**Kick-off: six-axis industrial robot arm**

Builders of injection moulding machines want a floor-standing robot arm that they can sell with their large presses. It takes mouldings out of the open mould and sets them down beside the press. They will install it themselves and put their own gripper on it, so it must arrive complete with a stand for a plain concrete floor. The controller has its own cabinet and is not part of this job.

- Payload 165 kg. Reach 2,651 mm, from the swivel axis to the wrist centre.
- The wrist holds 800 N m about its roll and bend axes, and 400 N m about the last axis.
- The three main axes reach at least 90°/s and the wrist axes 130°/s. Repeatability is ±0.3 mm.
- It can face any direction, a full circle in all. The elbow travels at least 240°, so that parts can be set down close to the foot.
- The first three axes have mechanical stops that hold their own drives at full torque after a slow overrun.
- Supply is 200 V three-phase, 7.5 kVA, with air at 6 bar.
- The tool face follows ISO 9409-1-125-6-M10. It carries a tool changer rated for 200 kg, which needs one signal cable and four 8 mm air hoses.
- The stand, with its plugs, fits 1.25 × 1.05 m. The whole robot weighs no more than 1,750 kg, for the hall's crane.
- It works three shifts in a warm hall with oil mist, about a million cycles a year.

We plan 1,000 a year. This is a middle-priced product: buyers compare prices, but a stopped press costs them more than the robot does.

We are a machine builder with our own sand foundry and machine shop. Our mill is shorter than the longest link of an arm this size, and we cannot finish gear teeth after hardening.

The designer's answer:

## What 165 kg at full reach asks

The 800 N m wrist moment puts the payload's centre 800 / (165 × 9.81) = 0.49 m beyond the bend axis. That load, with the arm stretched forward, sizes most of what lies behind it.

I set the shoulder 285 mm in front of the swivel axis, with a lower arm of 1,150, an elbow offset of 250 and a forearm of 1,225. With the lower arm 76° forward and the wrist level with the elbow, the reach is 285 + 1,150 sin 76° + √(250² + 1,225²) = 2,651 mm.

About the shoulder, the payload then makes 165 × 9.81 × 2.86 = 4,630 N m. Links and dressing add about 4,700 by estimated masses, so the shoulder must hold about 9,300 N m.

## Where the weight and the motors go

| Choice | Taken | Rejected, and why |
|---|---|---|
| Holding the shoulder | Spring balancer behind the arm | Motor alone: 9,300 N m against 4,930 rated needs a motor nearly twice as large |
| Driving the elbow | Motor and reducer on the elbow axis | Parallel link from the turret: it folds flat within 180°, and the brief wants 240° |
| Wrist motors | Above the elbow, with shafts through the forearm | At the wrist: 30 kg moved out 1.1 m adds 320 N m, and the shoulder has 230 to spare |
| Forearm tube | Aluminium, 11 kg/m at its 130/108 section | Iron: 29 kg/m at the same section |

The lower arm stands to one side, but the forearm returns to the centre plane. The payload's plane therefore falls within the span of the shoulder reducer's two main bearings.

## The balancer

Two nested springs pull a rod that is pinned to the arm's hub at radius 186. At full reach they pull about 25 kN on a lever of 183 mm, which takes 4,600 N m off the drive. The stroke is about 190 mm.

Both springs are wound the same way, so pilots at each end keep them 6 mm apart. They see about 720 MPa by estimate. They are shot-peened, and the first sets must be tested for set and life.

## Six drives from two motors

Three large motors (28.4 N m) and three small ones (8.3 N m) cover all axes. Each axis ends in a bought cycloidal reducer whose main bearings carry the next link. Making reducers would need the tooth finishing that we lack.

| Axis | Must hold, N m | Rated / peak, N m | Top speed | Motor speed there |
|---|---|---|---|---|
| Swivel | accelerates only | 4,600 / 11,500 | 110°/s | 3,740 rpm |
| Shoulder | 4,700 forward; 5,400 laid right back, where the brake takes over | 4,930 / 12,300 | 110°/s | 3,980 rpm |
| Elbow | 2,820 payload + about 900 | 4,550 / 11,400 | 110°/s | 3,690 rpm |
| Roll | about 830 | 921 / 2,400 | 175°/s | 4,000 rpm |
| Bend | about 830 | 921 / 2,400 | 150°/s | 3,740 rpm |
| Twist | 400 | 490 / 1,300 | 240°/s | 3,720 rpm |

The motors hold rated torque continuously only up to 1,500 rpm. Top speed lasts for the second or so of a move.

## Three shafts inside one forearm

The roll shaft is 45/35 mm, the bend shaft 30/20 and the twist shaft 15 solid. Between its end bearings, 753 mm apart, the twist shaft would whirl at about 3,200 rpm, below the 3,720 it needs. A bronze bush halfway along halves the span and raises that speed fourfold.

Spur and mitre gears carry bend and twist round the wrist's far cheek. Shims set each mitre gear. Bending or rolling the wrist drags the later axes, which the controller cancels.

## Stops that hold the drive

- **Shoulder:** a lug on the arm first squeezes a polyurethane buffer and then lands on a steel anvil. Drive and weight together make 17,000 N m, or 77 kN at radius 221. That is 150 MPa on the anvil and about 163 MPa in the more loaded of two 20 mm dowels.
- **Swivel:** a fixed stop would cost part of the circle. The turret's dog throws over a pawl instead, which meets its pad 1° past 180° either way.
- **Elbow:** two sleeved M24 bolts, at 11,400 / 0.228 = 50 kN from the drive alone.

None of these absorbs a full-speed hit. The controller's limits and the brakes must do that.

## Pieces and how they are made

At 1,000 a year, sand castings give closed boxes and bosses in one piece without hard tooling.

| Pieces | Material | Process and what it asks |
|---|---|---|
| Base, turret, lower arm, elbow housing, balancer support, wrist body | Ductile iron | Sand-cast, milled; drafted walls, 3 mm stock on machined faces |
| Forearm tube, gear case, motor plate, wrist head, gear cover, battery box | Aluminium A356 | Sand-cast, milled |
| Balancer can, stop blocks | S355; the can's ribs S235 | Can welded, its fits cut afterwards; blocks milled |
| Spur gears | 42CrMo4 | Hobbed with 0.03 mm left per flank, hardened; a gear shop hones them |
| Roll and bend shafts | Hardened hollow shafting | Sawn, key seats hard-milled |
| Twist shafts | 100Cr6 | Hardened and ground where needles run |
| Wrist cover, tool flange | 6061-T6, C45 | Turned, drilled |
| Stand | S235 | Plasma-cut and laser-cut, welded; top faced afterwards |
| Brackets, covers, valve box | Steel sheet | Laser-cut, bent where needed |

The lower arm is about 1.5 m long and does not fit the mill. The gantry faces it, and its pilots and crank bores are jig-ground.

Motors, reducers, bearings, mitre gears, seals, connectors, valve terminal and changer are bought.

## Lines through a full circle

The arm's lines enter at the rear of the base, lie in a loop on a tray under the deck and rise through a 72 mm bore on the swivel axis. The twist of 180° spreads over 1.27 m, or 142° per metre; robot cable takes 180.

From the turret, a sleeved harness feeds the elbow's motors. A separate conduit takes air and signals to the valve box over the forearm. The changer's five lines hang from a guide rod that leans 18° aside. While they are fitted, roll and twist are held to ±200°.

## Building and servicing it

1. Weld, face and anchor the stand; bolt on the base and its swivel stop.
2. Fit the cable tube, swivel reducer and centre gear, then lower the turret over the gear's upper bearing and add the swivel motor.
3. Add the shoulder reducer, its motor, the stops and the lower arm.
4. Close the balancer in a press and pin it on with its piston jacked forward.
5. Fit the elbow, then the forearm with its shafts built on the bench, then the wrist.
6. Add dressing and harness, grease each cavity with its outlet open, and set zero with a two-pin gauge.

The roll and bend pinions pass through their motors' seats, so those motors change from behind.

## Check against the brief

| Target | Verdict |
|---|---|
| Payload 165 kg | To be tested stretched forward: about 4,700 N m against 4,930 rated, a margin that heavier castings could use up; the first ones must be weighed and the sum redone before release. With arm and forearm both laid right back, the motor alone would miss continuous holding: about 5,400 N m against 4,930 rated. The controller therefore sets the shoulder motor's brake for every pause there of more than 5 s. Behind the 217:1 reducer the brake bears 5,400 / 217 = 25 N m of its 43, and each restart waits for it to open. This is to be tried with 165 kg |
| Reach 2,651 mm | Met |
| Wrist 800 / 400 N m | Met on rated torque, 921 / 490. The 176 mm drum forces reducers smaller than usual for that rating, so their life is to be tested |
| 90 and 130°/s | Met: 110, and 150 or more |
| ±0.3 mm | To be tested |
| Full circle; elbow 240° | Met: 360° and 272° as single axes |
| Stops | To be tested. The shoulder's hold by the sums above: 150 MPa against 250 for a lug of common ductile iron, and 163 against over 500 for hardened dowels. The swivel's pawl and pin, with 31 kN at the dog, and the elbow's bolts in bending must still be worked out |
| 200 V, 7.5 kVA; air at 6 bar | Voltage and air met. Lifting at full reach and speed takes the shoulder alone 4,700 × 1.92 = 9.0 kW, so peaks pass 7.5 kVA. The buyer must say whether that limit is a mean, and the cycle's mean must be worked out, then tested. If the limit is a peak, the controller's cabinet must store energy for such lifts |
| Tool face, changer lines | Met: changer rated 200 kg, screw circle, register, pin, lines and the standard's outside diameter of 160 mm. A flange of 146 would take the screws, but give a gripper 7 mm less seat all round. With the wrist bent to 130°, the rim stays 23 mm ahead of the roll reducer's flange and 15 mm outside it, so about 27 mm clear |
| 1.25 × 1.05 m | Met: 1.10 × 0.94 m over the plugs |
| Plain concrete floor | Not shown: the pull on the eight M20 bonded anchors, 167 mm deep, in an emergency stop must be checked against the buyer's concrete |
| 1,750 kg | Met by estimate: 1,460 kg; castings could add about 100 |
| Three shifts, oil mist | Cavities are sealed; spring and seal life to be tested over a million cycles a year. Motors are usually rated at 40 °C, so the buyer must give the hall's temperature: the shoulder has under 5% to spare |
| 1,000 a year, middle price | Not costed; castings and bought drives must be priced first |

Two tight spots remain. On its rear anvil, the arm clears the balancer by only about 3 mm. A sand casting can stray that far, so the arm's back must be drawn further in there, or each casting gauged. The controller also bars some combined positions: with the arm laid back, the valve box can meet the balancer, the folded wrist can meet the turret, and at full bend the changer's plug can meet the forearm tube. It stops any move that would bring one of these pairs within 20 mm, and each is to be tried at slow speed on the first robot.

design.py (build123d, millimetres) builds the pieces and their assembly, and ends with product, the parts list, where each made piece names the folder of its shop programs. Its other words: bodies: what moves as one, the first standing still; joins: how the copies of a body hold; joints: a tree, each at 0 in the pose drawn; stops: copies that meet at the end of a range; loops: pins that close a linkage; couples: gears, screws, belts and cables; followers: pushed along until they touch; springs: their two ends; cables: drawn only; order: each copy with the way it comes from, and how far; show: about six seconds of the product at work; stands: false if it is held, hung or bolted down; mounted: what a wall, door or bench holds; pushed: stays until it is moved on; yearly: how many are made in a year; spec: the ratings, loads, sizes and flows of such a product; drives: what moves each axis; tools: tool points with their payload; tolerances: datums, sizes and fits that matter, by piece. Part 1 of 5:

FILE: design.py
"""Six-axis handling robot, 165 kg payload and 2651 reach, on its riser, with valve box and tool changer."""

import math
from collections import namedtuple
from functools import cache, partial

from build123d import *


# ---------------------------------------------------------------- links and pose
RISER_TOP = 150
J2_OUT, J2_HIGH = 285, 650
ARM_LENGTH = 1150
ELBOW_OFFSET = 250
FOREARM_LENGTH = 1225
FLANGE_OUT = 225
ARM_LEAN = 58  # back from upright
FOREARM_DIP = 21  # below level
J2_BACK, J2_FORWARD = 60, 76  # the lower arm's travel from upright

# ---------------------------------------------------------------- shop sizes
STOCK = 3  # on cast faces that are machined
DRAFT = 1.5
LEAD = 0.8  # lead-in chamfer of seats
EDGE, PLATE_EDGE = 1, 1.5  # chamfers on the sawn and milled edges that a hand meets, and on the plasma-cut ones
PLAY = 0.04  # comes off pilots and running shafts
WIDE_PLAY = 0.16  # comes off wide pilots, whose seats are milled, and off pins in pressed bushes
PRESS = {18: 0.05, 25: 0.05, 32: 0.06, 46: 0.07, 60: 0.08, 80: 0.09}  # goes onto bushes and tubes, by diameter
GRIP, CUP_GRIP = 0.01, 0.03  # in the seats of ball bearings, and of needle cups (R6, for thin walls)
FLOAT = 0.02  # in the seat of a bearing ring that slides into place
TOOLING_D = 9  # holes that hold a large piece down on the mill
BASE_TOOLING_R, RIM_TOOLING = 215, range(35, 350, 30)
RISER_TOOLING = (255, (30, 70, 110, 150, 210, 250, 290, 330))  # radius, angles
ARM_TOOLING = [(-170, 62), (-62, -170), (875, 70), (925, 34)]  # in the shoulder hub, and next to the elbow hub
ELBOW_TOOLING = [(130, 225), (200, 215), (212, 272)]
GREASE_D = 10  # grease ports, M10 x 1
HOME_HOLE = (6, 8)  # diameter, depth
PITCH = {3: 0.5, 4: 0.7, 5: 0.8, 6: 1, 8: 1.25, 10: 1.5, 12: 1.75, 16: 2, 20: 2.5}
CLEARANCE = {3: 3.4, 4: 4.5, 5: 5.5, 6: 6.6, 8: 9, 10: 11, 12: 13.5, 16: 17.5, 20: 22}
COUNTERBORE = {6: 11, 8: 15, 10: 18, 12: 21, 16: 26}
HEAD = {3: 5.5, 4: 7, 5: 8.5, 6: 10, 8: 13, 10: 16, 12: 18, 16: 24, 20: 30}
WASHER, SPOT_FACE = 3, {16: 34, 20: 42}  # the thickness of their washers, and the seat under each

# ---------------------------------------------------------------- floor plate and riser
FLOOR_PLATE = (980, 940, 30)
ANCHOR_X, ANCHOR_Y = 445, 425
RISER_PLATE, RISER_FACING = (780, 690, 28), 2  # faced after welding
RISER_WALL = (756, 676, 10)
RISER_BEND = 20
RISER_VENT_D = 420
LINK_DOWEL = (12, 30)  # under the base and the balancer support

# ---------------------------------------------------------------- base (z from its underside)
FOOT_HIGH = 38
FOOT_SEAT = FOOT_HIGH - STOCK  # every hold-down bolt has a hardened washer on a spot face
FOOT_CORNER = [(385, 205, 12), (385, 328, 14), (250, 328, 40), (140, 294, 60)]  # one quarter of the foot
FOOT_WAIST = (335, 140, 50)
FOOT_DATUM_X = (-200, -115)  # the locating lug on each side
DRUM_R, DRUM_WALL, DRUM_HIGH = 290, 14, 238
DECK_LOW, DECK_TOP = 92, 120
TAIL_X, TAIL_HALF, TAIL_HIGH, TAIL_WALL = -505, 165, 150, 14
TAIL_COVER_X = (-498, -256)
TAIL_COVER_Z = (42, 144)
COVER_THICK = 4
CABLE_TUBE = (80, 4, 95, 352)  # diameter, wall, from, to
BUNDLE_D, BUNDLE_CLAMP_AT = 58, (-318, 59)  # all lines together; x and z of their clamp in the tail
LOOP_R, LOOP_BEND, LOOP_RISE = 135, 80, 85  # radii of their loop under the deck, of its curl and of its bend into the tube
LOOP_TRAY, TRAY_SCREW_R = (526, 2, 8), 254  # the loop lies on it: diameter, thickness, top
LOOP_Z = LOOP_TRAY[2] + BUNDLE_D / 2
RIB = [(105, DECK_LOW + 1), (DRUM_R, DECK_LOW + 1), (DRUM_R, LOOP_TRAY[2]), (238, LOOP_TRAY[2], 10), (190, 68, 40)]
RIB_THICK, RIB_ANGLES = 20, range(30, 360, 60)
DRAIN_ANGLE, DRAIN_Z, DRAIN_THREAD = -10, 88, (20, 1.5, 18)  # J1's grease outlet: M20 x 1.5, depth
DRAIN_R = 120  # where the grease leaves the reducer
# J1's stop is a pawl that the turret's dog throws over, so that it meets its pad 1 degree past 180 either way
# Limits and brakes stop each axis from full speed; the hard stops hold its drive's peak torque, which is 31 kN at J1's dog.
# The pawl hangs in a slot between two cheeks, and its heel lands on an anvil when the pad has given a third
PAWL_X, PAWL_Z, PAWL_SWING, PAWL_THICK = -351, 200, 23, 20
PAWL_TIP, PAWL_HEEL, PAWL_HUB_R, PAWL_HOLLOW = (160, 20), (104, 12), 32, (100, 80, 50)  # reach and radius; x, y and radius
PAWL_PIN, PAWL_PAD_Y, PULLER_D = (25, 25), 66, 8  # the pin's diameter, and its depth in the inner cheek
PAWL_SLOT, PAWL_CHEEK, PEDESTAL = PAWL_THICK + 2, 16, (37, 228)  # the pedestal's half width and top
ANVIL = (90, 114, 158)  # y from, y to, top
RAIL_R, RAIL_WIDE, RAIL_THICK, RAIL_GAP, RAIL_LOW = 327.5, 25, 8, 4, 246
STRAP_ANGLES = (26, *range(80, 360, 60))  # the first stands clear of the shoulder, so that tap, gauge and key come straight down
STRAP_SCREW_R, STRAP_THICK = 293, 5
BATTERY_BOX = (-443, 120, 140, 160, 5)  # middle x, length, width, height, wall
BATTERY_STEP, BATTERY_FLANGE = (70, 92, 32), (106, 176, 6)  # the dog passes the step by 10
BATTERY_SEAT = (16, 2)  # the milled strip under the screws of each flange: width, stock
BOARD = (70, 50, 1.6)
BOARD_HOLES = (60, 40)
BOARD_INLET, BOARD_OUTLET = (-13, 17), (27, 0)
BOARD_AT, BOARD_LIFT = (-439, -28), 10
BATTERY_AT, BATTERY_WAY_AT = (-454, 36), (-411, 15)
BATTERY_NICHE = (51, 41, 82)  # round the pawl's outer cheek: from x, half width, height
INLET_PITCH, USER_THREAD = 80, (20, 1.5)  # a hand goes between the connectors

# ---------------------------------------------------------------- bought drives
# Reducers, built by their supplier to these sizes: z = 0 is the output face. Seats, hubs and ratios
Reducer = namedtuple("Reducer", "flange_d seat_d hub_d nose_d pilot_d bore_d nose flange seat height race_d race_wide")
J1_REDUCER = Reducer(440, 370, 310, 320, 180, 112, 50, 45, 16, 115, 356, 24)
J2_REDUCER = Reducer(496, 400, 330, 340, 140, 58, 20, 25, 45, 120, 384, 26)
J3_REDUCER = Reducer(406, 330, 262, 262, 110, 58, 35, 25, 45, 115, 314, 26)
WRIST_REDUCER = Reducer(176, 142, 98, 146, 80, 48, 13, 12, 38, 77, 130, 16)
J6_REDUCER = Reducer(156, 126, 84, 128, 50, 26, 13, 12, 38, 74, 114, 15)
# A diamond pin clocks each reducer's case, and another its output: diameter, radius, angle
CASE_CLOCKING = {"J1": (12, 205, 0), "J2": (12, 230, 10), "J3": (8, 185, 7.5), "J4": (6, 80, 0), "J5": (6, 80, 0), "J6": (6, 71, 0)}
OUTPUT_CLOCKING = {"J1": (12, 110, 90), "J2": (12, 110, 90), "J3": (12, 104, 275), "J4": (8, 63, 36), "J5": (8, 52, 0), "J6": (8, 38, 0)}
PILOT_HIGH = 4
INPUT_BEARINGS = {"J1": ((125, 100, 13), [-95]), "J5": ((55, 35, 10), [-72, -36]), "J6": ((32, 20, 7), [-22])}  # outside, bore, width; z
REDUCTION = {"J1": 34.6, "J2": 217, "J3": 201, "J4": 111, "J5": 121, "J6": 93}
# Servo motors: z = 0 is the flange's face; stator, brake and encoder say where each ends behind it.
Motor = namedtuple("Motor", "square pilot_d circle screw shaft_d shaft key flange flats stator brake encoder rotor_d shoulder")
LARGE_MOTOR = Motor(180, 114.3, 200, 12, 35, 55, 10, 18, 172, 170, 222, 262, 100, 0)
SMALL_MOTOR = Motor(130, 110, 145, 8, 22, 58, 6, 12, 124, 118, 156, 190, 68, 18)
MOTOR_PILOT = 5

# ---------------------------------------------------------------- turret (x forward, y up, z toward the lower arm)
TURRET_LOW = DECK_TOP + J1_REDUCER.nose + J1_REDUCER.flange
TURRET_RIM_R, TURRET_RIM, TURRET_TOP = 310, 305, 340
TURRET_DISC = [(0, TURRET_LOW - STOCK), (234, TURRET_LOW - STOCK), (238, 266, 6), (TURRET_RIM_R, 272, 5),
               (TURRET_RIM_R, TURRET_RIM, 3), (274, TURRET_RIM, 5), (264, 343, 10), (0, 349)]
TURRET_NECK = [(335, 70, 250, -82, 82), (365, 82, 292, -74, 56), (395, 92, 335, -68, 26), (470, 100, 420, -60, 18)]
NECK_ROOF = 436  # the top of the neck's core
TURRET_DOG, DOG_Z = [(250, 327), (398, 332, 4), (398, 353, 4), (250, 375)], (-24, 24)
EYE_AT, LUG_Z = (55, 274), (-16, 24)  # the eye bolt's milled seat, from J2
TURRET_LUG = [(22, 225), (88, 215), (86, EYE_AT[1] + STOCK, 4), (24, EYE_AT[1] + STOCK, 4)]
J1_MOTOR_ANGLE, J1_BOLT_R = 120, 205
J1_GEAR_Z = 242
GEAR_BOSS, GEAR_BEARING_Z = (152, 117), 272  # under the roof, for the centre gear's upper bearing: outside, bore
HARNESS_GRIP, HARNESS_GRIP_FEET = (58, 345, 354, 364), (200, 270)  # radius and level of its feet, ring from, ring to
J2_FACE, J2_MOTOR_Z = 70, -92
J2_FLANGE = J2_FACE - J2_REDUCER.nose
J2_SEAT = J2_FLANGE - J2_REDUCER.flange
J2_BOLT_R, J2_BOLTS, J2_FIRST_BOLT, J2_HEX_BOLT = 230, 26, 3, 3
# Just past each end of J2's range a lug on the arm meets a buffer, and lands on the block's anvil when the buffer has given a quarter.
# Two hardened dowels take each block's load into the reducer's flange; its screws only hold it down
# A block takes this bolt and the next. side: the way its anvil looks; nose: degrees from between its bolts to the anvil;
# reach: outer radius of the lug and of the block's nose; then the buffer's radius, its height, and its seat's depth behind the anvil
Stop = namedtuple("Stop", "bolt side travel nose reach buffer_r buffer_z sunk")
STOP_BUFFER, BUFFER_SUNK, LUG_STOCK = (32, 40), 30, STOCK + 1  # diameter, length; the lug's cast face stands so far before its milled one
# The arm passes over the front block, so its buffer lies beside the anvil; the rear lug passes the balancer, so its buffer lies above
FRONT_STOP = Stop(23, 1, J2_FORWARD, 17.5, 270, 248, 30, BUFFER_SUNK)
REAR_STOP = Stop(19, -1, J2_BACK, 10.5, 242, 227, 66, BUFFER_SUNK + LUG_STOCK)
J2_STOPS, J2_OVERRUN = (REAR_STOP, FRONT_STOP), 3  # degrees past the range at which a lug lands
STOP_R, STOP_TAIL = (211, 246), 17.5  # a block's inner radius and its tail's outer one; degrees from between its bolts to the tail
STOP_BLOCK_HIGH, STOP_SCREW_SEAT, ANVIL_WIDE = 46, 34, 18
STOP_UPSTAND = (19, 84)  # carries the rear buffer: thickness, height
STOP_DOWEL, STOP_DOWEL_R, STOP_DOWEL_ANGLE = (20, 50), 228, 13.5  # one between the bolts, one toward the tail
STOP_DOWEL_PLAY = 0.06  # comes off a dowel's head, so that the block goes on over both
STOP_PAD, STOP_BOLT = (32, 18), (24, 25, 36)  # J1's: diameter, height; J3's, met just past its range: thread, its length, head
STOP_BOLT_PITCH, STOP_BOLT_HOLE = 2, 36
CHEEK_Z = (-22, 15)
SUPPORT_Z = (355, 385)
SUPPORT_FOOT = (-172, 55, 150, 258, 30)  # x from, x to, z from, z to, height

# ---------------------------------------------------------------- balancer (x along its rod, from the trunnion)
TRUNNION = (-275, 655)
BALANCER_Z = 185
TRUNNION_CAP = (124, 10, 68, 22)  # diameter and height of the flange, then of the boss
TRUNNION_FACE = 210  # each side of the can's axis
TRUNNION_BOSS_R, TRUNNION_SEAT_D, TRUNNION_PIN_D, TRUNNION_BUSH_D = 68, 50, 40, 46
TRUNNION_PAD_D = 2 * TRUNNION_BOSS_R - 6
CAN_D, CAN_WALL, CAN_X = 280, 8, (-184, 258)
CAN_BOSS = (80, 134, 165)  # diameter, from, to
LID_THICK, CAN_RING, FRONT_WALL = 16, 20, 22
CAN_MOUTH_D, CAN_SPIGOT = 250, 4
WELD_STOCK = 1.5  # on the mouth, its face and the lid's bore, which are cut when the can is welded
CAN_RIB, CAN_RIB_ANGLE = (153, 12, 16, 18), 42  # radius, thickness, from, half angle; off each trunnion, leaving the can's crown free for the arm
ROD_D, ROD_BORE, GUIDE_RING_D = 50, 30, 60
TRUING = 0.3  # is ground off the diameters of rod and guide tube
ROD_END_NECK = 58
ROD_THREAD = (33, 2, 60)  # M33 x 2, depth
ROD_LENGTH, ROD_LOCK_Z, PISTON = 490, 483, (246, 22)
GUIDE_TUBE, GUIDE_LEAD, GUIDE_BUSH_SEAT = (25, 4, 406), (0.3, 2), (18, 22)
SPRING_REBATE, SPRING_PILOT, SPRING_PLAY = 8, 12, 2  # the springs' seats
# Together the springs pull 25 kN at full reach, which takes 4600 N m off J2
Spring = namedtuple("Spring", "outside wire coils free sunk")  # sunk into the piston
OUTER_SPRING, INNER_SPRING = Spring(246, 24, 6.5, 562, SPRING_REBATE), Spring(186, 19, 8.5, 534, 0)
SPRINGS = {"Outer spring": OUTER_SPRING, "Inner spring": INNER_SPRING}
SPRING_END = 0.2  # is ground off each end
CRANK_R, CRANK_ANGLE = 186, 84  # the rod's pin on the lower arm
CRANK_PIN_D, CRANK_SEAT_D, CRANK_CAP_Z, CRANK_FLOOR_Z = 35, 50, 266, 152
CRANK_CONE = 4.5  # the floor of the seat keeps the drill's cone, which centres the spacer
CRANK_CAP = (92, 8, 72)  # diameter, thickness, screw circle

# ---------------------------------------------------------------- lower arm (x from J2 to J3, z outward)
ARM_PARTING, ARM_CREASE, ARM_WALL = 187, 192, 12
ARM_ROWS = [(90, -178, 66, 100, 276, 56), (235, -194, 70, 102, 266, 72), (420, -174, 94, 108, 251, 74),  # x, y from, y to,
            (610, -149, 120, 118, 244, 70), (790, -133, 135, 128, 243, 62), (950, -124, 132, 130, 242, 54),  # z from, z to,
            (1100, -84, 116, 130, 234, 36)]  # width of the front bevel. The back clears the balancer's can with J2 on its rear anvil
ARM_WINDOWS = [(507, -22, 112, 66), (730, -28, 112, 50), (925, 22, 46, 45)]
ARM_DISH = (944, -30, 58, 228)  # x, y, radius, floor
SHOULDER_HUB = (208, 56, 280)  # radius, z from, z to
SHOULDER_POCKET = (63, 190, 108)  # radius from, radius to, floor
SPOKE_ANGLE, SPOKE_WIDE, CRANK_BOSS_R, CRANK_BOSS_Z = -29, 70, 58, SHOULDER_HUB[2] + 1
HUB_CAP = (88, 272, 64)  # diameter, seat, screw circle
ARM_BORE = 44
STOP_LUG, STOP_LUG_Z = (194, 33), (64, 98, 160)  # from radius, thickness; its tip, the end of its milled face, its root
ELBOW_HUB = (148, 112, 240)
ELBOW_POCKET = (122, 193)
ELBOW_STOP_R, ELBOW_STOP_LUGS = 228, (180, 195)
J3_FACE, J3_MOTOR_Z = 140, -16
J3_FLANGE = J3_FACE - J3_REDUCER.nose
J3_SEAT = J3_FLANGE - J3_REDUCER.flange

# ---------------------------------------------------------------- elbow and forearm (x along the forearm, from J3)
ELBOW_PARTING, ELBOW_WEB_Z = 76, (72, 105)
ELBOW_LUG_Z = ELBOW_WEB_Z[1] + 4  # where the lower arm's stop lugs end
ELBOW_WEB = [(30, 60), (170, 10), (205, 48, 30), (240.5, 52), (240.5, 364), (198, 364, 12), (190, 292, 25), (-10, 198)]
ELBOW_BLOCK = [(100, 60), (168, 14), (203, 51, 30), (240.3, 55), (240.3, 182), (70, 178), (40, 150)]
ELBOW_BLOCK_Z, ELBOW_FOOT_Z = 26, -62
ELBOW_STOP_ANGLES = (18.5, 69)
ELBOW_RECESS = (210, 110, 24)  # x, y, diameter
HARNESS_WAY = (183, 144, 42)
WAY_BUSHING = (46, 20, 56, 12)  # diameter and depth of its seat, diameter and height of its bell mouth
# Where each motor's power and encoder leads leave the breakout: y, z, diameter
LEADS = {"J3": [(21, 69, 16), (21, 50, 7)], "J4": [(0, 69, 10), (0, 51, 7)], "J5": [(-16, 69, 10), (-16, 52, 7)], "J6": [(-16, 35, 10), (0, 35, 7)]}
BREAKOUT_FACE, BOOT = -24, (2, 8)  # the wall and length of each lead's boot
PLATE_X, CASE_X, CASE_FRONT, TUBE_X = 235, 255, 350, 375
J6_MOTOR_X = 175
CASE_OUTLINE = [(-110, -195, 28), (75, -195, 60), (228, -160, 42), (228, 160, 42), (85, 160, 42), (50, 120, 30), (-110, 120, 28)]
CASE_ROOM = (92, 76, 335)  # radius round the shafts, round the motors, its floor
CASE_POCKETS = [(104, 0, 76), (-52, 82, 36)]  # x, y, diameter
CASE_SUMP = [(-60, -50), (-68, -94, 10), (-94, -100, 10), (-94, -152, 12), (62, -152, 8), (66, -174, 8), (120, -166, 8), (120, -110),
             (80, -100), (58, -133, 6), (22, -131, 8), (18, -60)]
WRIST_MOTOR_ANGLE = 56  # about the idlers
IDLER_BOSS_D, IDLER_SPOT_D = 30, 36
J4_FACE = 1025
J4_SEAT = J4_FACE - WRIST_REDUCER.nose - WRIST_REDUCER.flange
TUBE_FLANGE, TUBE_SPIGOT = (100, 16), (120, 6)
TUBE_SKIN = [(73, 398, 4), (73, 540, 20), (65, 558, 20), (65, 893, 8), (87, 904, 5), (88, J4_SEAT + STOCK)]
TUBE_ROOM = [(32, 398, 5), (60, 410, 10), (60, 535, 20), (54, 553, 20), (54, 869, 10), (27, 871, 2), (27, 902, 2), (60, 903, 6), (65, 925, 10),
             (68, 960)]
BULKHEAD_X = (878, 887)  # the shoulders of the roll shaft's front seal and bearing

# ---------------------------------------------------------------- wrist (from the wrist centre, z along J5)
CROSS_X = -160  # the axis of the cross shafts
CHEEK_R, TAIL_R, WRIST_CHEEK_Z = 88, 46, (-90, -172)
J5_FACE = -45
J5_SEAT = J5_FACE - WRIST_REDUCER.nose - WRIST_REDUCER.flange
GEAR_FLOOR, J5_TRAIN_Z, J6_TRAIN_Z, TRAIN_WIDE = -132, -151, -154, 16
HEAD_R, HEAD_Z, HEAD_WEB = 104, (-85, 118), -25
HEAD_MOUTH_D = 168
# A pedestal on the head's web carries J6's input shaft close behind its mitre gear, which passes through the bore
MITRE_PEDESTAL, MITRE_BEARING_X = (30, 46, 30), 31  # x from, x to, radius; the bearing's face toward the gear
WRIST_COVER = (103, 11, 80, 25)  # radius and height of the rim, then of the crown
COVER_SPIGOT_D, COVER_GROOVE = HEAD_MOUTH_D - 0.1, (163.2, -8, -4)  # for an O-ring 163 x 3
GEAR_COVER_HIGH = 31
J6_FACE = 172
J6_SEAT = J6_FACE - J6_REDUCER.nose - J6_REDUCER.flange
TOOL_FLANGE = (160, 125, 80, 10)  # outside, circle, register and pin to ISO 9409-1-125-6-M10
FLANGE_PIN_DEPTH = 16
FLANGE_GROOVE = (157, -14, -11)  # diameter, from, to
NOSE_RECESS = (30, 14)  # diameter, depth
MITRE_INLET = (-156, 52, 16, 16)  # x, z, depth of its thread and of its spot face

# ---------------------------------------------------------------- gears and shafts
MODULE, BACKLASH = 2, 0.12
HONING = 0.03
J1_TEETH, ELBOW_TEETH, WRIST_TEETH, IDLER_TEETH = (20, 118), (34, 42), 32, 48
CENTRE_GEAR, CENTRE_RECESS, CENTRE_SHOULDER_D = (84, 22), (100, 9), 105  # bore and width; diameter and depth
J1_PINION_HUB, J1_PINION_NECK, J1_PINION_Z = (62, 10, 59), (33, 59, 76), (76, 100)
HubGear = namedtuple("HubGear", "teeth wide hub_d length bore screw_z")
PINION_WIDE, PINION_HUB_D, PINION_RECESS_D = 18, 42, 30
PINION_END = SMALL_MOTOR.shaft + 1  # a washer here draws each pinion against its shaft's shoulder
J4_SHAFT = (45, 35, 307, 935)  # outside, bore, from, to
J4_KEYS = (320, 920)
J5_SHAFT = (30, 20, 261.3, 1028.7)  # a thrust bearing of the twist shaft lies on each of its ground ends
J6_SHAFT = (15, 0, 235, 1052)
ROLL_WHEEL = HubGear(ELBOW_TEETH[1], PINION_WIDE, 64, 40, J4_SHAFT[0], 31)
BEND_WHEEL = HubGear(ELBOW_TEETH[1], PINION_WIDE, 44, 33, J5_SHAFT[0], 26)
BEND_GEAR = HubGear(WRIST_TEETH, TRAIN_WIDE, 44, 27, J5_SHAFT[0], 21.5)
TWIST_GEAR = HubGear(WRIST_TEETH, TRAIN_WIDE, 28, 30, J6_SHAFT[0], 23)
J5_WHEEL_X = 259
J4_WHEEL_X = J5_WHEEL_X + BEND_WHEEL.length
BEND_PINION_Z, ROLL_PINION_Z = J5_WHEEL_X - PLATE_X, J4_WHEEL_X - PLATE_X  # where their teeth start
J5_IDLER_X, J4_IDLER_X = J5_WHEEL_X + 1 + TRAIN_WIDE, J4_WHEEL_X + 1  # the faces that look at each other
IDLER_RING, IDLER_GAP = 2, 0.5  # between each stack of idlers and its spot face; between it and its cover
ELBOW_IDLER_FACE, WRIST_IDLER_FACE = (start + TRAIN_WIDE + IDLER_RING for start in (J4_IDLER_X, J5_TRAIN_Z))
KEY = (8, 5, 18, 3)  # DIN 6885-3: width, height, length, depth in the shaft
PIN_D = 5
DOG_POINT = (4, 2)  # of the set screws that place the gears on the long shafts: diameter, depth in the shaft
SHIM = 0.5  # behind each mitre gear; the pack is chosen at assembly to set the mounting distance within 0.05
IDLER_PIN, IDLER_HOLE = (14, 12), 22  # diameters in the housing and in its cover; depth
NEEDLE_CUP, ROLL_SEAL = (15, 21, 12), (62, 8)
CUP_SEAT = NEEDLE_CUP[2] + 1  # each cup lies below the end of its shaft
THRUST_BEARING = (15, 28, 5.75)  # with both washers
BEARINGS = {"6902": (15, 28, 7), "6202": (15, 35, 11), "6204": (20, 47, 14), "6006": (30, 55, 13), "6306": (30, 72, 19), "6009": (45, 75, 16),
            "6820": (100, 125, 13)}
Mitre = namedtuple("Mitre", "teeth wide bore hub_d back")
LARGE_MITRE, SMALL_MITRE = Mitre(30, 11, 30, 44, 58), Mitre(20, 8, 15, 28, 30)
MITRE_PIN = 25.5  # from the apex
CROSS_BEARINGS_Z = (-95, -124)
KEEPER = (28, 3, 44)  # the washer that takes the mitre gears' thrust: diameter, thickness, distance from the shaft

# ---------------------------------------------------------------- valve box, brackets and conduit
VALVE_BOX_X, VALVE_BOX_Y, VALVE_BOX_HALF = (146, 598), (208, 342), 105
VALVE_BOX_BEVEL = 56
HOOD_THICK, TRAY_THICK, BRACKET_THICK = 1.5, 2, 6
SHELF_X, SHELF_TAB = (184, 560), 48  # the half width of the tab that takes the conduit
POSTS = [(x, z) for x in (280, 325) for z in (55, -28)]
POST_FOOT, FITTING_Y = 116, 140
VALVE_FEED = (420, 40)  # x, z of the hole under the valve terminal
CONDUIT_D, HARNESS_D = 44, 36
FEED_D, CLINCH_HOLE = 36, 5.4
LUG_REACH, LUG_THICK, TOOTHED_WASHER, EARTH_BOSS = 12, 2, 1, (18, 2)
CONDUIT_STRAP_X = (373, 497)
CLAMP_HIGH, CLAMP_TWIN = 45, 46
SADDLE_HIGH, SADDLE_WIDE, SADDLE_SCREW_Y = 20, 18, 29  # of the harness's clamp under the elbow bracket
LOWER_PLATE = [(243, -54, 8), (325, -50, 20), (362, -86, 8), (384, -78, 8), (380, 26, 8), (312, 26, 10), (304, 92, 8), (243, 92, 8)]
UPPER_PLATE = [(614, -66, 8), (884, -60, 8), (888, 4, 8), (858, 8, 8), (852, 104, 8), (790, 104, 8), (784, 6, 10), (612, 4, 8)]
LOWER_PLATE_Z, UPPER_PLATE_Z, ELBOW_PLATE_Z = 274, 250, 288
TURRET_PLATE = [(-226, 580, 10), (-100, 580, 10), (-96, 550, 10), (-54, 550, 10), (-10, 530, 20), (24, 550, 10), (150, 550, 8), (150, 492, 8),
                (64, 492, 10), (56, 426, 8), (0, 426, 8), (-8, 462, 10), (-170, 462, 20), (-200, 432, 10), (-288, 432, 12),
                (-288, 524, 12), (-232, 526, 10)]
ELBOW_PLATE = [(380, 126), (380, 238), (335, 236, 20), (166, 170, 10), (136, 196, 8), (40, 130, 8), (110, 30, 8), (212, 98, 30), (335, 126, 20)]
ELBOW_BEND = 10
GUIDE_ROD = (12, 410, 22, 60, 90)  # diameter, straight, bend angle, bend radius, tip
GUIDE_SWING = 18  # to the far side, out of the changer's reach
GUIDE_EYE = (52, 42, 7, 1.5)  # outside, bore, width, chamfer

# ---------------------------------------------------------------- frames
WAY = {"+X": Rot(0, 90, 0), "-X": Rot(0, -90, 0), "+Y": Rot(-90, 0, 0), "-Y": Rot(90, 0, 0), "+Z": Rot(0, 0, 0), "-Z": Rot(180, 0, 0)}


def at(x=0, y=0, z=0, way="+Z", turn=0):
    """A place whose z points the given way."""
    return Pos(x, y, z) * WAY[way] * Rot(0, 0, turn)


def polar(r, angle, about=(0, 0)):
    return about[0] + r * math.cos(math.radians(angle)), about[1] + r * math.sin(math.radians(angle))


def spaced(count, first=0, without=()):
    return [first + k * 360 / count for k in range(count) if k not in without]


def circle(frame, r, angles):
    return [frame * Rot(0, 0, a) * Pos(r, 0) for a in angles]


def spots(frame, points):
    return [frame * Pos(*p) for p in points]


def corners(x, y):
    return [(i * x, j * y) for i in (-1, 1) for j in (-1, 1)]


def radial(frame, r, angle, z):
    return frame * at(turn=angle) * at(r, 0, z, "+X")


BASE = at(z=RISER_TOP)
TURRET = BASE * WAY["-Y"]
UPRIGHT = WAY["+Y"]  # the base's axes, seen from the turret
SHOULDER = TURRET * at(J2_OUT, J2_HIGH)
ARM = SHOULDER * at(turn=90 + ARM_LEAN)
ELBOW = ARM * at(ARM_LENGTH, turn=-90 - ARM_LEAN - FOREARM_DIP)
FOREARM = ELBOW * at(y=ELBOW_OFFSET)
AXIAL = FOREARM * WAY["+X"]  # z along the forearm, x to the far side
WRIST = FOREARM * at(FOREARM_LENGTH)
NOSE = WRIST * WAY["+X"]
TOOL = NOSE * at(z=FLANGE_OUT)
CRANK = polar(CRANK_R, CRANK_ANGLE)
ROD_LINE = Vector(*polar(CRANK_R, 90 + ARM_LEAN + CRANK_ANGLE, (J2_OUT, J2_HIGH))) - Vector(*TRUNNION)
BALANCER = TURRET * at(*TRUNNION, BALANCER_Z, turn=math.degrees(math.atan2(ROD_LINE.Y, ROD_LINE.X)))
CAN = BALANCER * WAY["+X"]
ROD_FRONT = ROD_LINE.length - ROD_END_NECK
SPRING_FOOT = ROD_FRONT - ROD_LENGTH + PISTON[1]
SPRING_FITTED = CAN_X[1] + CAN_RING - CAN_SPIGOT - SPRING_FOOT
TRUNNION_CAPS = [BALANCER * at(z=TRUNNION_FACE), BALANCER * at(z=-TRUNNION_FACE, way="-Z")]
J1_MOTOR_AT = polar(MODULE * sum(J1_TEETH) / 2, J1_MOTOR_ANGLE)
ELBOW_IDLER_AT = (MODULE * (ELBOW_TEETH[1] + IDLER_TEETH) / 2, 0)
J4_MOTOR_AT, J5_MOTOR_AT = (polar(MODULE * (ELBOW_TEETH[0] + IDLER_TEETH) / 2, s * WRIST_MOTOR_ANGLE, ELBOW_IDLER_AT) for s in (1, -1))
IDLER_X = CROSS_X / 2
ELBOW_IDLER_SEAT, WRIST_IDLER_SEAT = at(*ELBOW_IDLER_AT, ELBOW_IDLER_FACE, "-Z"), at(IDLER_X, 0, WRIST_IDLER_FACE, "-Z")
REDUCERS = {
    "J1": (J1_REDUCER, BASE * at(z=DECK_TOP, way="-Z")),
    "J2": (J2_REDUCER, SHOULDER * at(z=J2_FACE)),
    "J3": (J3_REDUCER, ELBOW * at(z=J3_FACE)),
    "J4": (WRIST_REDUCER, AXIAL * at(z=J4_FACE)),
    "J5": (WRIST_REDUCER, WRIST * at(z=J5_FACE)),
    "J6": (J6_REDUCER, WRIST * at(J6_FACE, way="+X")),
}
MOTORS = {
    "J1": (LARGE_MOTOR, BASE * at(*J1_MOTOR_AT, TURRET_TOP, turn=J1_MOTOR_ANGLE) * WAY["-Z"]),
    "J2": (LARGE_MOTOR, SHOULDER * at(z=J2_MOTOR_Z, turn=-90)),
    "J3": (LARGE_MOTOR, ELBOW * at(z=J3_MOTOR_Z)),
    "J4": (SMALL_MOTOR, AXIAL * at(*J4_MOTOR_AT, PLATE_X)),
    "J5": (SMALL_MOTOR, AXIAL * at(*J5_MOTOR_AT, PLATE_X)),
    "J6": (SMALL_MOTOR, AXIAL * at(z=J6_MOTOR_X, turn=90)),
}
TUBE_SEAL = BASE * at(z=319, way="-Z")
STRAPS = [BASE * at(z=TURRET_RIM, turn=a) for a in STRAP_ANGLES]
STOP_ANGLES = {stop: J2_FIRST_BOLT + (stop.bolt + 0.5) * 360 / J2_BOLTS for stop in J2_STOPS}
STOP_BLOCKS = {stop: SHOULDER * at(z=J2_FLANGE, turn=angle) for stop, angle in STOP_ANGLES.items()}
STOP_ANVILS = {stop: at(turn=stop.side * stop.nose) for stop in J2_STOPS}  # y = 0 is the anvil's face, on the block
STOP_LUGS = {stop: at(turn=angle - 90 + stop.side * (stop.nose + stop.travel + J2_OVERRUN))  # y = 0 is the lug's milled face, on the arm
             for stop, angle in STOP_ANGLES.items()}
BUFFER_SEATS = {stop: anvil * at(stop.buffer_r, -stop.side * stop.sunk, stop.buffer_z, "+Y" if stop.side > 0 else "-Y")
                for stop, anvil in STOP_ANVILS.items()}
J3_STOPS = circle(ELBOW * at(z=ELBOW_WEB_Z[1]), ELBOW_STOP_R, ELBOW_STOP_ANGLES)
TAIL_COVERS = [BASE * at(sum(TAIL_COVER_X) / 2, s * TAIL_HALF, sum(TAIL_COVER_Z) / 2, way) for s, way in ((-1, "-Y"), (1, "+Y"))]
CONNECTOR_PLATE = BASE * at(TAIL_X, 0, TAIL_HIGH / 2, "-X", -90)
INLETS = [(112 - k * INLET_PITCH, 0) for k in range(3)]
MAIN_INLET, WRIST_INLET, ENCODER_INLET = INLETS
USER_INLET, AIR_INLET = (-112, 24), (-112, -30)
BATTERY_HOUSE = BASE * at(BATTERY_BOX[0], 0, TAIL_HIGH)
BREAKOUT = ELBOW * at(*HARNESS_WAY[:2], ELBOW_BLOCK_Z, "-Z")
WAY_MOUTH = ELBOW * at(*HARNESS_WAY[:2], ELBOW_WEB_Z[1])
SADDLE = ELBOW * at(82, 94, ELBOW_PLATE_Z, turn=30) * WAY["-Z"]
ZONE_SWITCH = BASE * at(turn=-22.5) * at(-360, 0, TAIL_HIGH)  # 3.5 from the cam, 11 from the rails
BUNDLE_CLAMP = BASE * at(BUNDLE_CLAMP_AT[0], 0, BUNDLE_CLAMP_AT[1])
TAIL_ROOF = TAIL_HIGH - TAIL_WALL - 4
DRAIN = radial(BASE, DRUM_R - 1, DRAIN_ANGLE, DRAIN_Z)
DRAIN_WELL = BASE * at(*polar(DRAIN_R, DRAIN_ANGLE), DECK_TOP)
PAWL_AXLE = BASE * at(PAWL_X, 0, PAWL_Z, "-X")
PAWL_LOCK = PAWL_AXLE * at(z=PAWL_SLOT + PAWL_CHEEK / 2, turn=-90)  # its y is the set screw in the outer cheek
PAWL_PADS = spots(BASE * at(PAWL_X - PAWL_SLOT / 2, 0, TAIL_HIGH), [(0, PAWL_PAD_Y), (0, -PAWL_PAD_Y)])
TURRET_PLATE_AT = TURRET * at(z=BALANCER_Z + TRUNNION_FACE)
TWIN_CLAMPS = [ARM * at(274, 40, LOWER_PLATE_Z + BRACKET_THICK), ARM * at(822, 50, UPPER_PLATE_Z + BRACKET_THICK)]
CLAMPS = [TURRET_PLATE_AT * at(26, 480, BRACKET_THICK, turn=8), ELBOW * at(104, 110, ELBOW_PLATE_Z + BRACKET_THICK, turn=35)]
SHELF_Y = VALVE_BOX_Y[0] - BRACKET_THICK
ELBOW_FITTINGS = [TURRET_PLATE_AT * at(-248, 478, BRACKET_THICK, turn=-12), FOREARM * at(VALVE_FEED[0], FITTING_Y, VALVE_BOX_HALF, turn=228)]
FEEDS = [*(fitting * at(z=-BRACKET_THICK, way="-Z") for fitting in ELBOW_FITTINGS), FOREARM * at(VALVE_FEED[0], SHELF_Y, VALVE_FEED[1], "-Y")]
# Each earth lug lies on a toothed washer, on a spot that is masked from the paint; the base's is a milled boss
EARTH_SEATS = {"base": BASE * at(-410, 53, TAIL_HIGH + EARTH_BOSS[1], turn=165), "turret": TURRET_PLATE_AT * at(-154, 473, BRACKET_THICK, turn=-90),
               "lower arm": ARM * at(362, -24, LOWER_PLATE_Z + BRACKET_THICK, turn=180)}
EARTH_LUGS = {body: seat * at(z=TOOTHED_WASHER) for body, seat in EARTH_SEATS.items()}
GUIDE_FOOT = FOREARM * at(500, 80, 0, "+Y")
VALVES = FOREARM * at(430, VALVE_BOX_Y[0] + TRAY_THICK, 0, "+Y")
BOX_GLANDS = [FOREARM * at(VALVE_BOX_X[1] - 3, y, z, "+X") for y, z in ((308, -45), (238, 66), (238, 22), (238, -22), (238, -66))]
NIPPLES = {
    "turret": [BASE * at(*polar(110, 310), TURRET_TOP), SHOULDER * at(*polar(152, 60), -74, "-Z")],
    "upper arm": [ELBOW * at(*polar(138, 240), -2, "-Z"), AXIAL * at(150, 95, CASE_FRONT), AXIAL * at(0, -84, 935, "-Y")],
    "wrist body": [WRIST * at(-40, 0, WRIST_CHEEK_Z[1] - GEAR_COVER_HIGH, "-Z"), WRIST * at(MITRE_INLET[0], 0, MITRE_INLET[1])],
    "wrist head": [WRIST * at(55, 24, HEAD_Z[1] + WRIST_COVER[3])],
}
GREASE_PLUGS = {
    "turret": [BASE * at(*polar(150, 58), TURRET_TOP)],
    "lower arm": [ARM * at(*polar(100, -157), SHOULDER_POCKET[2]), ARM * at(ARM_LENGTH, 0, ELBOW_POCKET[1] + 8)],
    "upper arm": [AXIAL * at(150, -95, CASE_FRONT), AXIAL * at(0, 62, 213, "+Y"), AXIAL * at(84, 0, J4_KEYS[1], "+X")],
    "wrist body": [WRIST * at(-114, 0, WRIST_CHEEK_Z[1] - GEAR_COVER_HIGH, "-Z"), WRIST * at(CROSS_X + 2, 2 - TAIL_R, -58, "-Y")],
    "wrist head": [WRIST * at(0, -100, 55, "-Y"), WRIST * at(112, 71, 12, "+Y")],
}
# A two-pin gauge drops into a pair of reamed holes across each joint when it stands at home (arm upright, forearm level)
HOME_HOLES = {
    "Base": [radial(BASE, DRUM_R - 4, 110, 220)],
    "Turret": [radial(BASE, TURRET_RIM_R, 110, 292), radial(SHOULDER, 250, 140, 10)],
    "Lower arm": [radial(ARM, 205, 50, 88), radial(ARM * at(ARM_LENGTH), 147, 70, 160)],
    "Elbow housing": [radial(ELBOW, 181, 160, 34)],
    "Forearm tube": [radial(AXIAL, 88, 263, J4_SEAT - 32)],
    "Wrist body": [radial(AXIAL, 75, 263, J4_FACE + 10), radial(WRIST, CHEEK_R, 270, -118)],
    "Wrist head": [radial(WRIST, HEAD_R - 1, 270, -36), radial(NOSE, 78, 270, 120)],
    "Tool flange": [radial(NOSE, 66, 270, J6_FACE + 13)],
}
# The middle of each pin, in the joint's face
CASE_PINS = {joint: (d, *circle(place * at(z=-size.nose - size.flange), r, [angle]))
             for (joint, (d, r, angle)), (size, place) in zip(CASE_CLOCKING.items(), REDUCERS.values())}
OUTPUT_PINS = {joint: (d, *circle(REDUCERS[joint][1], r, [angle])) for joint, (d, r, angle) in OUTPUT_CLOCKING.items()}
BASE_DOWELS = spots(BASE, [(-230, 275), (230, 275)])
SUPPORT_DOWELS = spots(BASE * at(z=TURRET_TOP), [(-118, -204), (35, -172)])
STOP_DOWELS = {stop: circle(block, STOP_DOWEL_R, (0, -stop.side * STOP_DOWEL_ANGLE)) for stop, block in STOP_BLOCKS.items()}

# ---------------------------------------------------------------- screws
# Cap screws are of class 12.9. places: under each head; grip: from there to the thread; sink: depth of the counterbore above it
Screws = namedtuple("Screws", "d length grip places sink kind", defaults=(0, "ISO4762"))


def case_screws(joint, d, length, r, angles, sink=0):
    size, place = REDUCERS[joint]
    return Screws(d, length, size.flange - sink, circle(place * at(z=-size.nose - sink), r, angles), sink)


def motor_screws(joint):
    size, place = MOTORS[joint]
    return Screws(size.screw, {12: 35, 8: 25}[size.screw], size.flange, circle(place * at(z=-size.flange, way="-Z"), size.circle / 2, spaced(4, 45)))


def on_each(frames, points):
    return [place for frame in frames for place in spots(frame, points)]


# Bonded anchors, set 167 deep in the concrete. They are drawn down to the floor's level only
ANCHORS = Screws(20, 200, 33, spots(at(z=33), [(i * ANCHOR_X, j * ANCHOR_Y) for i in (-1, 0, 1) for j in (-1, 0, 1) if i or j]), 0, "ISO4017")
FOOT_GRIP = FOOT_SEAT + WASHER
FOOT_BOLTS = Screws(20, 65, FOOT_GRIP, spots(BASE * at(z=FOOT_GRIP), corners(312, 294) + corners(330, 238)), 0, "ISO4017")
FOOT_SCREWS = Screws(16, 65, FOOT_GRIP, spots(BASE * at(z=FOOT_GRIP), corners(357, 290) + corners(264, 288)))
TRAY_UNDERSIDE = BASE * at(z=LOOP_TRAY[2] - LOOP_TRAY[1])
LOOP_TRAY_SCREWS = Screws(6, 12, LOOP_TRAY[1], circle(TRAY_UNDERSIDE * WAY["-Z"], TRAY_SCREW_R, RIB_ANGLES), 0, "ISO7380")
J1_CARRIER_SCREWS = Screws(16, 120, 98, circle(BASE * at(z=DECK_TOP + 98), 138, spaced(18)), 17)
J1_GEAR_SCREWS = Screws(6, 25, 15, circle(BASE * at(z=J1_GEAR_Z + 15), 59, spaced(6)), 7)
J1_CASE_SCREWS = Screws(16, 130, 105, circle(BASE * at(z=TURRET_LOW + 105), J1_BOLT_R, spaced(24, 0, (0, 1, 2, 7, 8, 9, 11, 12, 23))), 28)
STRAP_SCREWS = Screws(8, 20, STRAP_THICK, on_each(STRAPS, [(STRAP_SCREW_R, y, STRAP_THICK) for y in (-11, 11)]))
RAIL_SCREWS = Screws(8, 75, TURRET_RIM + STRAP_THICK - RAIL_LOW, on_each(STRAPS, [(RAIL_R, 0, STRAP_THICK)]))
SUPPORT_SCREWS = Screws(16, 50, 27, circle(BASE * at(z=TURRET_TOP + 27), 238, (232.5, 247.5, 262.5, 277.5)), 8)
STOP_BOLT_NUMBERS = [stop.bolt + i for stop in J2_STOPS for i in (0, 1)]
J2_CASE_SCREWS = case_screws("J2", 12, 45, J2_BOLT_R, spaced(J2_BOLTS, J2_FIRST_BOLT, STOP_BOLT_NUMBERS + [J2_HEX_BOLT]))

J2_CASE_BOLT = case_screws("J2", 12, 45, J2_BOLT_R, [spaced(J2_BOLTS, J2_FIRST_BOLT)[J2_HEX_BOLT]])._replace(kind="ISO4017")
STOP_BLOCK_SCREWS = Screws(12, 80, STOP_SCREW_SEAT + J2_REDUCER.flange,
                           on_each(STOP_BLOCKS.values(), [(*polar(J2_BOLT_R, s * 180 / J2_BOLTS), STOP_SCREW_SEAT) for s in (-1, 1)]),
                           STOP_BLOCK_HIGH - STOP_SCREW_SEAT)
J2_OUTPUT_SCREWS = Screws(16, 60, 35, circle(ARM * at(z=J2_FACE + 35), 148, spaced(24, 0, (4, 5, 6, 7, 21, 22, 23))), 4)
HUB_CAP_SCREWS = Screws(6, 16, BRACKET_THICK, circle(ARM * at(z=HUB_CAP[1] + BRACKET_THICK), HUB_CAP[2] / 2, spaced(6)))
CRANK_TOP = ARM * at(*CRANK, CRANK_CAP_Z + CRANK_CAP[1])
CRANK_SCREWS = Screws(8, 20, CRANK_CAP[1], circle(CRANK_TOP, CRANK_CAP[2] / 2, spaced(6)))
# Two M8 screws in these threads draw the crank pin, with a forked packing between the ball and the slot's wall
CRANK_JACKS = Screws(8, CRANK_CAP[1], 0, circle(CRANK_TOP, CRANK_CAP[2] / 2, (90, 270)))
TRUNNION_SCREWS = Screws(8, 25, TRUNNION_CAP[1], [p for cap in TRUNNION_CAPS for p in circle(cap * at(z=TRUNNION_CAP[1]), 50, spaced(6))])
FRONT_WALL_SCREWS = Screws(8, 40, FRONT_WALL, circle(CAN * at(z=CAN_X[1] + CAN_RING + FRONT_WALL), 132.5, spaced(16, 11.25)))
# Two M12 screws in place of these plugs jack the piston forward, so that the crank pin goes in and out unloaded
JACK_PLUGS = Screws(12, 12, 0, circle(CAN * at(z=CAN_X[0] - LID_THICK, way="-Z"), 60, (90, 270)), 0, "ISO4026")
# The robot is slung from an eye bolt DIN 580 M16 (shank 27, collar 35) in the turret's lug, and a shipping bracket on each cheek of the balancer
LIFTING_EYE = Screws(16, 32, 0, [SHOULDER * at(*EYE_AT, sum(LUG_Z) / 2, "+Y")])
SHIPPING_HOLES = Screws(12, 18, 0, spots(TURRET * at(z=BALANCER_Z + TRUNNION_FACE + 2), [(-165, 650), (-118, 650)])
                        + [TURRET * at(x, 520, CHEEK_Z[0], "-Z") for x in (-250, -203)])
SPARE_HOLES = Screws(6, 10, 0, spots(TURRET * at(z=BALANCER_Z + TRUNNION_FACE - 3), [(7, 610), (7, 554)]))
J3_CASE_SCREWS = case_screws("J3", 10, 30, 185, spaced(24), 11)
J3_CLUSTERS = spaced(3, 46)
J3_OUTPUT_SCREWS = Screws(12, 60, 41, circle(ARM * at(ARM_LENGTH, 0, J3_FACE + 41), 104, [a + b for a in J3_CLUSTERS for b in (-28, -14, 0, 14, 28)])
                          + circle(ARM * at(ARM_LENGTH, 0, J3_FACE + 41), 78, [a + b for a in J3_CLUSTERS for b in (-19, 0, 19)]), 13)
GEAR_CASE_SCREWS = Screws(12, 110, 92, spots(AXIAL * at(z=PLATE_X + 92), [(-88, 70), (-86, 96), (-87, -74), (-58, -171), (-10, -171), (40, -171), (40, -112)]), 25)
MOTOR_PLATE_SCREWS = Screws(8, 100, 85, spots(AXIAL * at(z=CASE_X + 85), [(201, 133), (205, 0), (201, -135), (53, 103)]), 12)
CASE_DOWELS = spots(AXIAL * at(z=PLATE_X - 15), [(-34, -166), (-95, 46)])
TUBE_SCREWS = Screws(10, 35, TUBE_FLANGE[1], circle(AXIAL * at(z=TUBE_X + TUBE_FLANGE[1]), 88, spaced(12, 15)))
J4_CASE_SCREWS = case_screws("J4", 6, 20, 80, spaced(16, 11.25), 5)
J4_OUTPUT_SCREWS = Screws(8, 30, 19, circle(AXIAL * at(z=J4_FACE + 19), 63, [180] + [s * a for a in (54, 70, 86, 108, 132, 156) for s in (-1, 1)]), 42)
J5_CASE_SCREWS = case_screws("J5", 6, 25, 80, spaced(16, 11.25))
J5_OUTPUT_SCREWS = Screws(8, 25, 14, circle(WRIST * at(z=J5_FACE + 14), 63, spaced(14, 180 / 14)), 7)  # the 6204 goes in between two heads
J6_CASE_SCREWS = case_screws("J6", 6, 25, 71, spaced(12, 15))
J6_OUTPUT_SCREWS = Screws(8, 45, 35, circle(WRIST * at(J6_FACE + 35, way="+X"), 53, spaced(12, 15)), 18)
WRIST_COVER_SCREWS = Screws(6, 16, 5, circle(WRIST * at(z=HEAD_Z[1] + 5), 94, spaced(6, 10)), 6)
GEAR_COVER = WRIST * at(z=WRIST_CHEEK_Z[1], way="-Z")
GEAR_COVER_SCREWS = Screws(6, 30, 19, spots(GEAR_COVER * at(z=19), [(x, s * y) for x, y in ((60, 38), (-20, 68), (-128, 40)) for s in (-1, 1)]), 13)
GEAR_COVER_DOWELS = spots(GEAR_COVER * at(z=-10), [(22, 66), (22, -66)])
KEEPER_SEAT = WRIST * at(CROSS_X + KEEPER[2], 0, CROSS_BEARINGS_Z[1], "-Z")
KEEPER_SCREW = Screws(8, 16, KEEPER[1], [KEEPER_SEAT * at(z=KEEPER[1])], 0, "ISO7380")
CHANGER_SCREWS = Screws(10, 45, 32, circle(TOOL * at(z=32), TOOL_FLANGE[1] / 2, spaced(6, 30)), 14)
TAIL_COVER_HOLES = [(x, y) for x in (-110, 0, 110) for y in (-41, 41)]
TAIL_COVER_SCREWS = Screws(6, 12, COVER_THICK, on_each(TAIL_COVERS, [(*p, COVER_THICK) for p in TAIL_COVER_HOLES]), 0, "ISO7380")
CONNECTOR_PLATE_SCREWS = Screws(6, 12, COVER_THICK, spots(CONNECTOR_PLATE * at(z=COVER_THICK), corners(150, 62) + [(-8, 62), (-8, -62)]), 0, "ISO7380")
INLET_SCREWS = Screws(4, 10, 5, on_each(spots(CONNECTOR_PLATE * at(z=COVER_THICK + 5), INLETS), corners(16, 51.5)))
BATTERY_BOX_SCREWS = Screws(6, 16, BATTERY_FLANGE[2], spots(BATTERY_HOUSE * at(z=BATTERY_FLANGE[2]), corners(40, 79)))
BOARD_POSTS = spots(BASE * at(*BOARD_AT, TAIL_HIGH), corners(BOARD_HOLES[0] / 2, BOARD_HOLES[1] / 2))
BOARD_SCREWS = Screws(3, 6, BOARD[2], [p * at(z=BOARD_LIFT + BOARD[2]) for p in BOARD_POSTS])
BATTERY_SCREWS = Screws(4, 8, 2, spots(BASE * at(*BATTERY_AT, TAIL_HIGH + 2), [(-33, 0), (33, 0)]))
ZONE_SWITCH_SCREWS = Screws(6, 16, 6, spots(ZONE_SWITCH * at(z=6), [(-17, -9), (-17, 9)]))
BUNDLE_CLAMP_SCREWS = Screws(6, 30, TAIL_HIGH - TAIL_ROOF, spots(BASE * at(BUNDLE_CLAMP_AT[0], 0, TAIL_HIGH), [(0, -60), (0, 60)]))
BREAKOUT_SCREWS = Screws(6, 16, 6, spots(BREAKOUT * at(z=6), [(-2, 46), (-40, -19)]))
TURRET_PLATE_BOLTS = Screws(12, 25, BRACKET_THICK, spots(TURRET_PLATE_AT * at(z=BRACKET_THICK), [(-197, 562), (-125, 562)]), 0, "ISO4017")
SPARE_SCREWS = Screws(6, 6, 0, spots(TURRET_PLATE_AT * at(z=BRACKET_THICK), [(-126, 535), (-66, 535), (-126, 473), (-66, 473), (84, 524)]), 0, "ISO7380")
LOWER_PLATE_SCREWS = Screws(8, 16, BRACKET_THICK, spots(ARM * at(z=LOWER_PLATE_Z + BRACKET_THICK), [(368, -68), (366, 10), (314, -34)]))
UPPER_PLATE_SCREWS = Screws(8, 16, BRACKET_THICK, spots(ARM * at(z=UPPER_PLATE_Z + BRACKET_THICK), [(630, -50), (630, -10), (868, -44), (870, -8)]))
ELBOW_PLATE_SCREWS = Screws(8, 20, BRACKET_THICK, spots(AXIAL * at(z=TUBE_X + BRACKET_THICK), [(-86, -102), (-86, -128)]))
CLAMP_HOLES, TWIN_CLAMP_HOLES = [(0, -42, 10), (0, 42, 10)], [(0, -82, 10), (0, 42, 10)]
CLAMP_SCREWS = Screws(6, 16, 10, on_each(CLAMPS, CLAMP_HOLES))
TWIN_CLAMP_SCREWS = Screws(6, 16, 10, on_each(TWIN_CLAMPS, TWIN_CLAMP_HOLES))
SADDLE_SCREWS = Screws(6, 16, 10, spots(SADDLE * at(z=10), [(0, -SADDLE_SCREW_Y), (0, SADDLE_SCREW_Y)]))
FITTING_HOLES = [(-8, -34, 6), (-8, 34, 6)]
FITTING_SCREWS = Screws(6, 12, 6, on_each(ELBOW_FITTINGS, FITTING_HOLES))
POST_SCREWS = Screws(8, 110, VALVE_BOX_Y[0] + TRAY_THICK - POST_FOOT, [FOREARM * at(x, VALVE_BOX_Y[0] + TRAY_THICK, z, "+Y") for x, z in POSTS])
VALVE_SCREWS = Screws(6, 16, 8 + TRAY_THICK, spots(VALVES * at(z=8), corners(75, 35)))
HOOD_SCREWS = Screws(4, 8, HOOD_THICK, [FOREARM * at(x, VALVE_BOX_Y[0] + 16, s * VALVE_BOX_HALF, way) for s, way in ((1, "+Z"), (-1, "-Z"))
                                        for x in (180, 372, 564)], 0, "ISO7380")
CLINCH_NUTS = [p * at(z=-HOOD_THICK - TRAY_THICK, way="-Z") for p in HOOD_SCREWS.places]
EARTH_SCREWS = Screws(6, 10, LUG_THICK + TOOTHED_WASHER, [p * at(z=LUG_THICK) for p in EARTH_LUGS.values()])
HARNESS_GRIP_SCREWS = Screws(6, 30, HARNESS_GRIP[3] - HARNESS_GRIP[1], circle(BASE * at(z=HARNESS_GRIP[3]), HARNESS_GRIP[0], HARNESS_GRIP_FEET))
GUIDE_SCREWS = Screws(6, 16, BRACKET_THICK, spots(GUIDE_FOOT * at(z=BRACKET_THICK), [(-18, 13), (18, -13)]))


# ================================================================ features
ADD, CUT = Mode.ADD, Mode.SUBTRACT
HERE = Location()
Seat = namedtuple("Seat", "floor d depth lead keep", defaults=(STOCK + 1, 0, 0))  # a round machined face or bore; keep: a spigot in it
Flat = namedtuple("Flat", "floor length width depth", defaults=(STOCK + 1,))


def within(frame, place):
    return frame.inverse() * place


def closed(runs):
    """The face inside arcs (three points each) and corners (one point), joined by lines."""
    edges = []
    for run, following in zip(runs, runs[1:] + runs[:1]):
        if len(run) == 3:
            edges.append(Edge.make_three_point_arc(*run))
        if (following[0] - run[-1]).length > 1e-6:
            edges.append(Edge.make_line(run[-1], following[0]))
    return Face(Wire(edges))


def outline(points):
    """A sketch through corners (x, y) or (x, y, radius)."""
    if sum(a[0] * b[1] - a[1] * b[0] for a, b in zip(points, points[1:] + points[:1])) < 0:
        points = points[::-1]
    runs = []
    for before, corner, after in zip(points[-1:] + points, points, points[1:] + points[:1]):
        p = Vector(*corner[:2])
        if len(corner) == 2:
            runs.append([p])
            continue
        u, v, r = (Vector(*before[:2]) - p).normalized(), (Vector(*after[:2]) - p).normalized(), corner[2]
        half = math.acos(u.dot(v)) / 2
        runs.append([p + u * (r / math.tan(half)), p + (u + v).normalized() * (r / math.sin(half) - r), p + v * (r / math.tan(half))])
    return closed(runs)


def oblong(x0, x1, y0, y1, r=0):
    return outline([(*p, r) if r else p for p in ((x0, y0), (x1, y0), (x1, y1), (x0, y1))])


def centred(length, width, r=0):
    return oblong(-length / 2, length / 2, -width / 2, width / 2, r)


def polygon(flats, sides):
    return outline([polar(flats / 2 / math.cos(math.pi / sides), a) for a in spaced(sides, 0 if sides == 6 else 180 / sides)])


def belt(circles):
    """A sketch drawn anticlockwise round circles (x, y, radius); a negative radius is a hollow."""
    normals = []
    for a, b in zip(circles, circles[1:] + circles[:1]):
        normals.append(math.degrees(math.atan2(b[1] - a[1], b[0] - a[0]) - math.acos((a[2] - b[2]) / math.dist(a[:2], b[:2]))))
    runs = []
    for (x, y, r), start, end in zip(circles, normals[-1:] + normals, normals):
        sweep = (end - start) % 360 if r > 0 else -((start - end) % 360)
        runs.append([Vector(*polar(r, start + sweep * k / 2, (x, y))) for k in range(3)])
    return closed(runs)


def pad(sketch, z0, z1, place=HERE, mode=ADD, draft=0, edge=0):
    """Extrudes a sketch from z0 to z1, narrowing by the draft, with its far edge rounded."""
    with BuildPart(mode=Mode.PRIVATE) as block:
        extrude(sketch, abs(z1 - z0), dir=(0, 0, 1), taper=draft)
        if edge:
            fillet(block.faces().sort_by(Axis.Z)[-1].edges(), edge)
    solid = block.part.solid()
    add(place * Pos(0, 0, z0) * (solid if z1 > z0 else solid.mirror(Plane.XY)), mode=mode)


def turned(profile, places=HERE, mode=ADD):
    """Revolves corners (r, z) or (r, z, radius) about the z of each place."""
    solid = Solid.revolve(Plane.XZ * outline(list(profile)), 360, Axis.Z)
    add([place * solid for place in (places if isinstance(places, list) else [places])], mode=mode)


def rod(d, z0, z1, places=HERE, mode=ADD, bore=0):
    turned([(bore / 2, z0), (d / 2, z0), (d / 2, z1), (bore / 2, z1)], places, mode)


def hole(d, z0, z1, places=HERE):
    rod(d, z0, z1, places, CUT)


def boss(d, z0, z1, places=HERE, mode=ADD, edge=2):
    """A cast boss, d across at z1, with draft toward z0."""
    turned([(0, z0), (d / 2 + abs(z1 - z0) * math.tan(math.radians(2)), z0), (d / 2, z1, edge), (0, z1)], places, mode)


def machine(seats):
    for seat in seats:
        if isinstance(seat, Flat):
            pad(centred(seat.length, seat.width), 0, seat.depth, seat.floor, CUT)
            continue
        r, k = seat.d / 2, seat.keep / 2
        mouth = [(r, seat.depth - seat.lead), (r + seat.lead, seat.depth)] if seat.lead else [(r, seat.depth)]
        turned([(k, 0), (r, 0), *mouth, (k, seat.depth)], seat.floor, CUT)
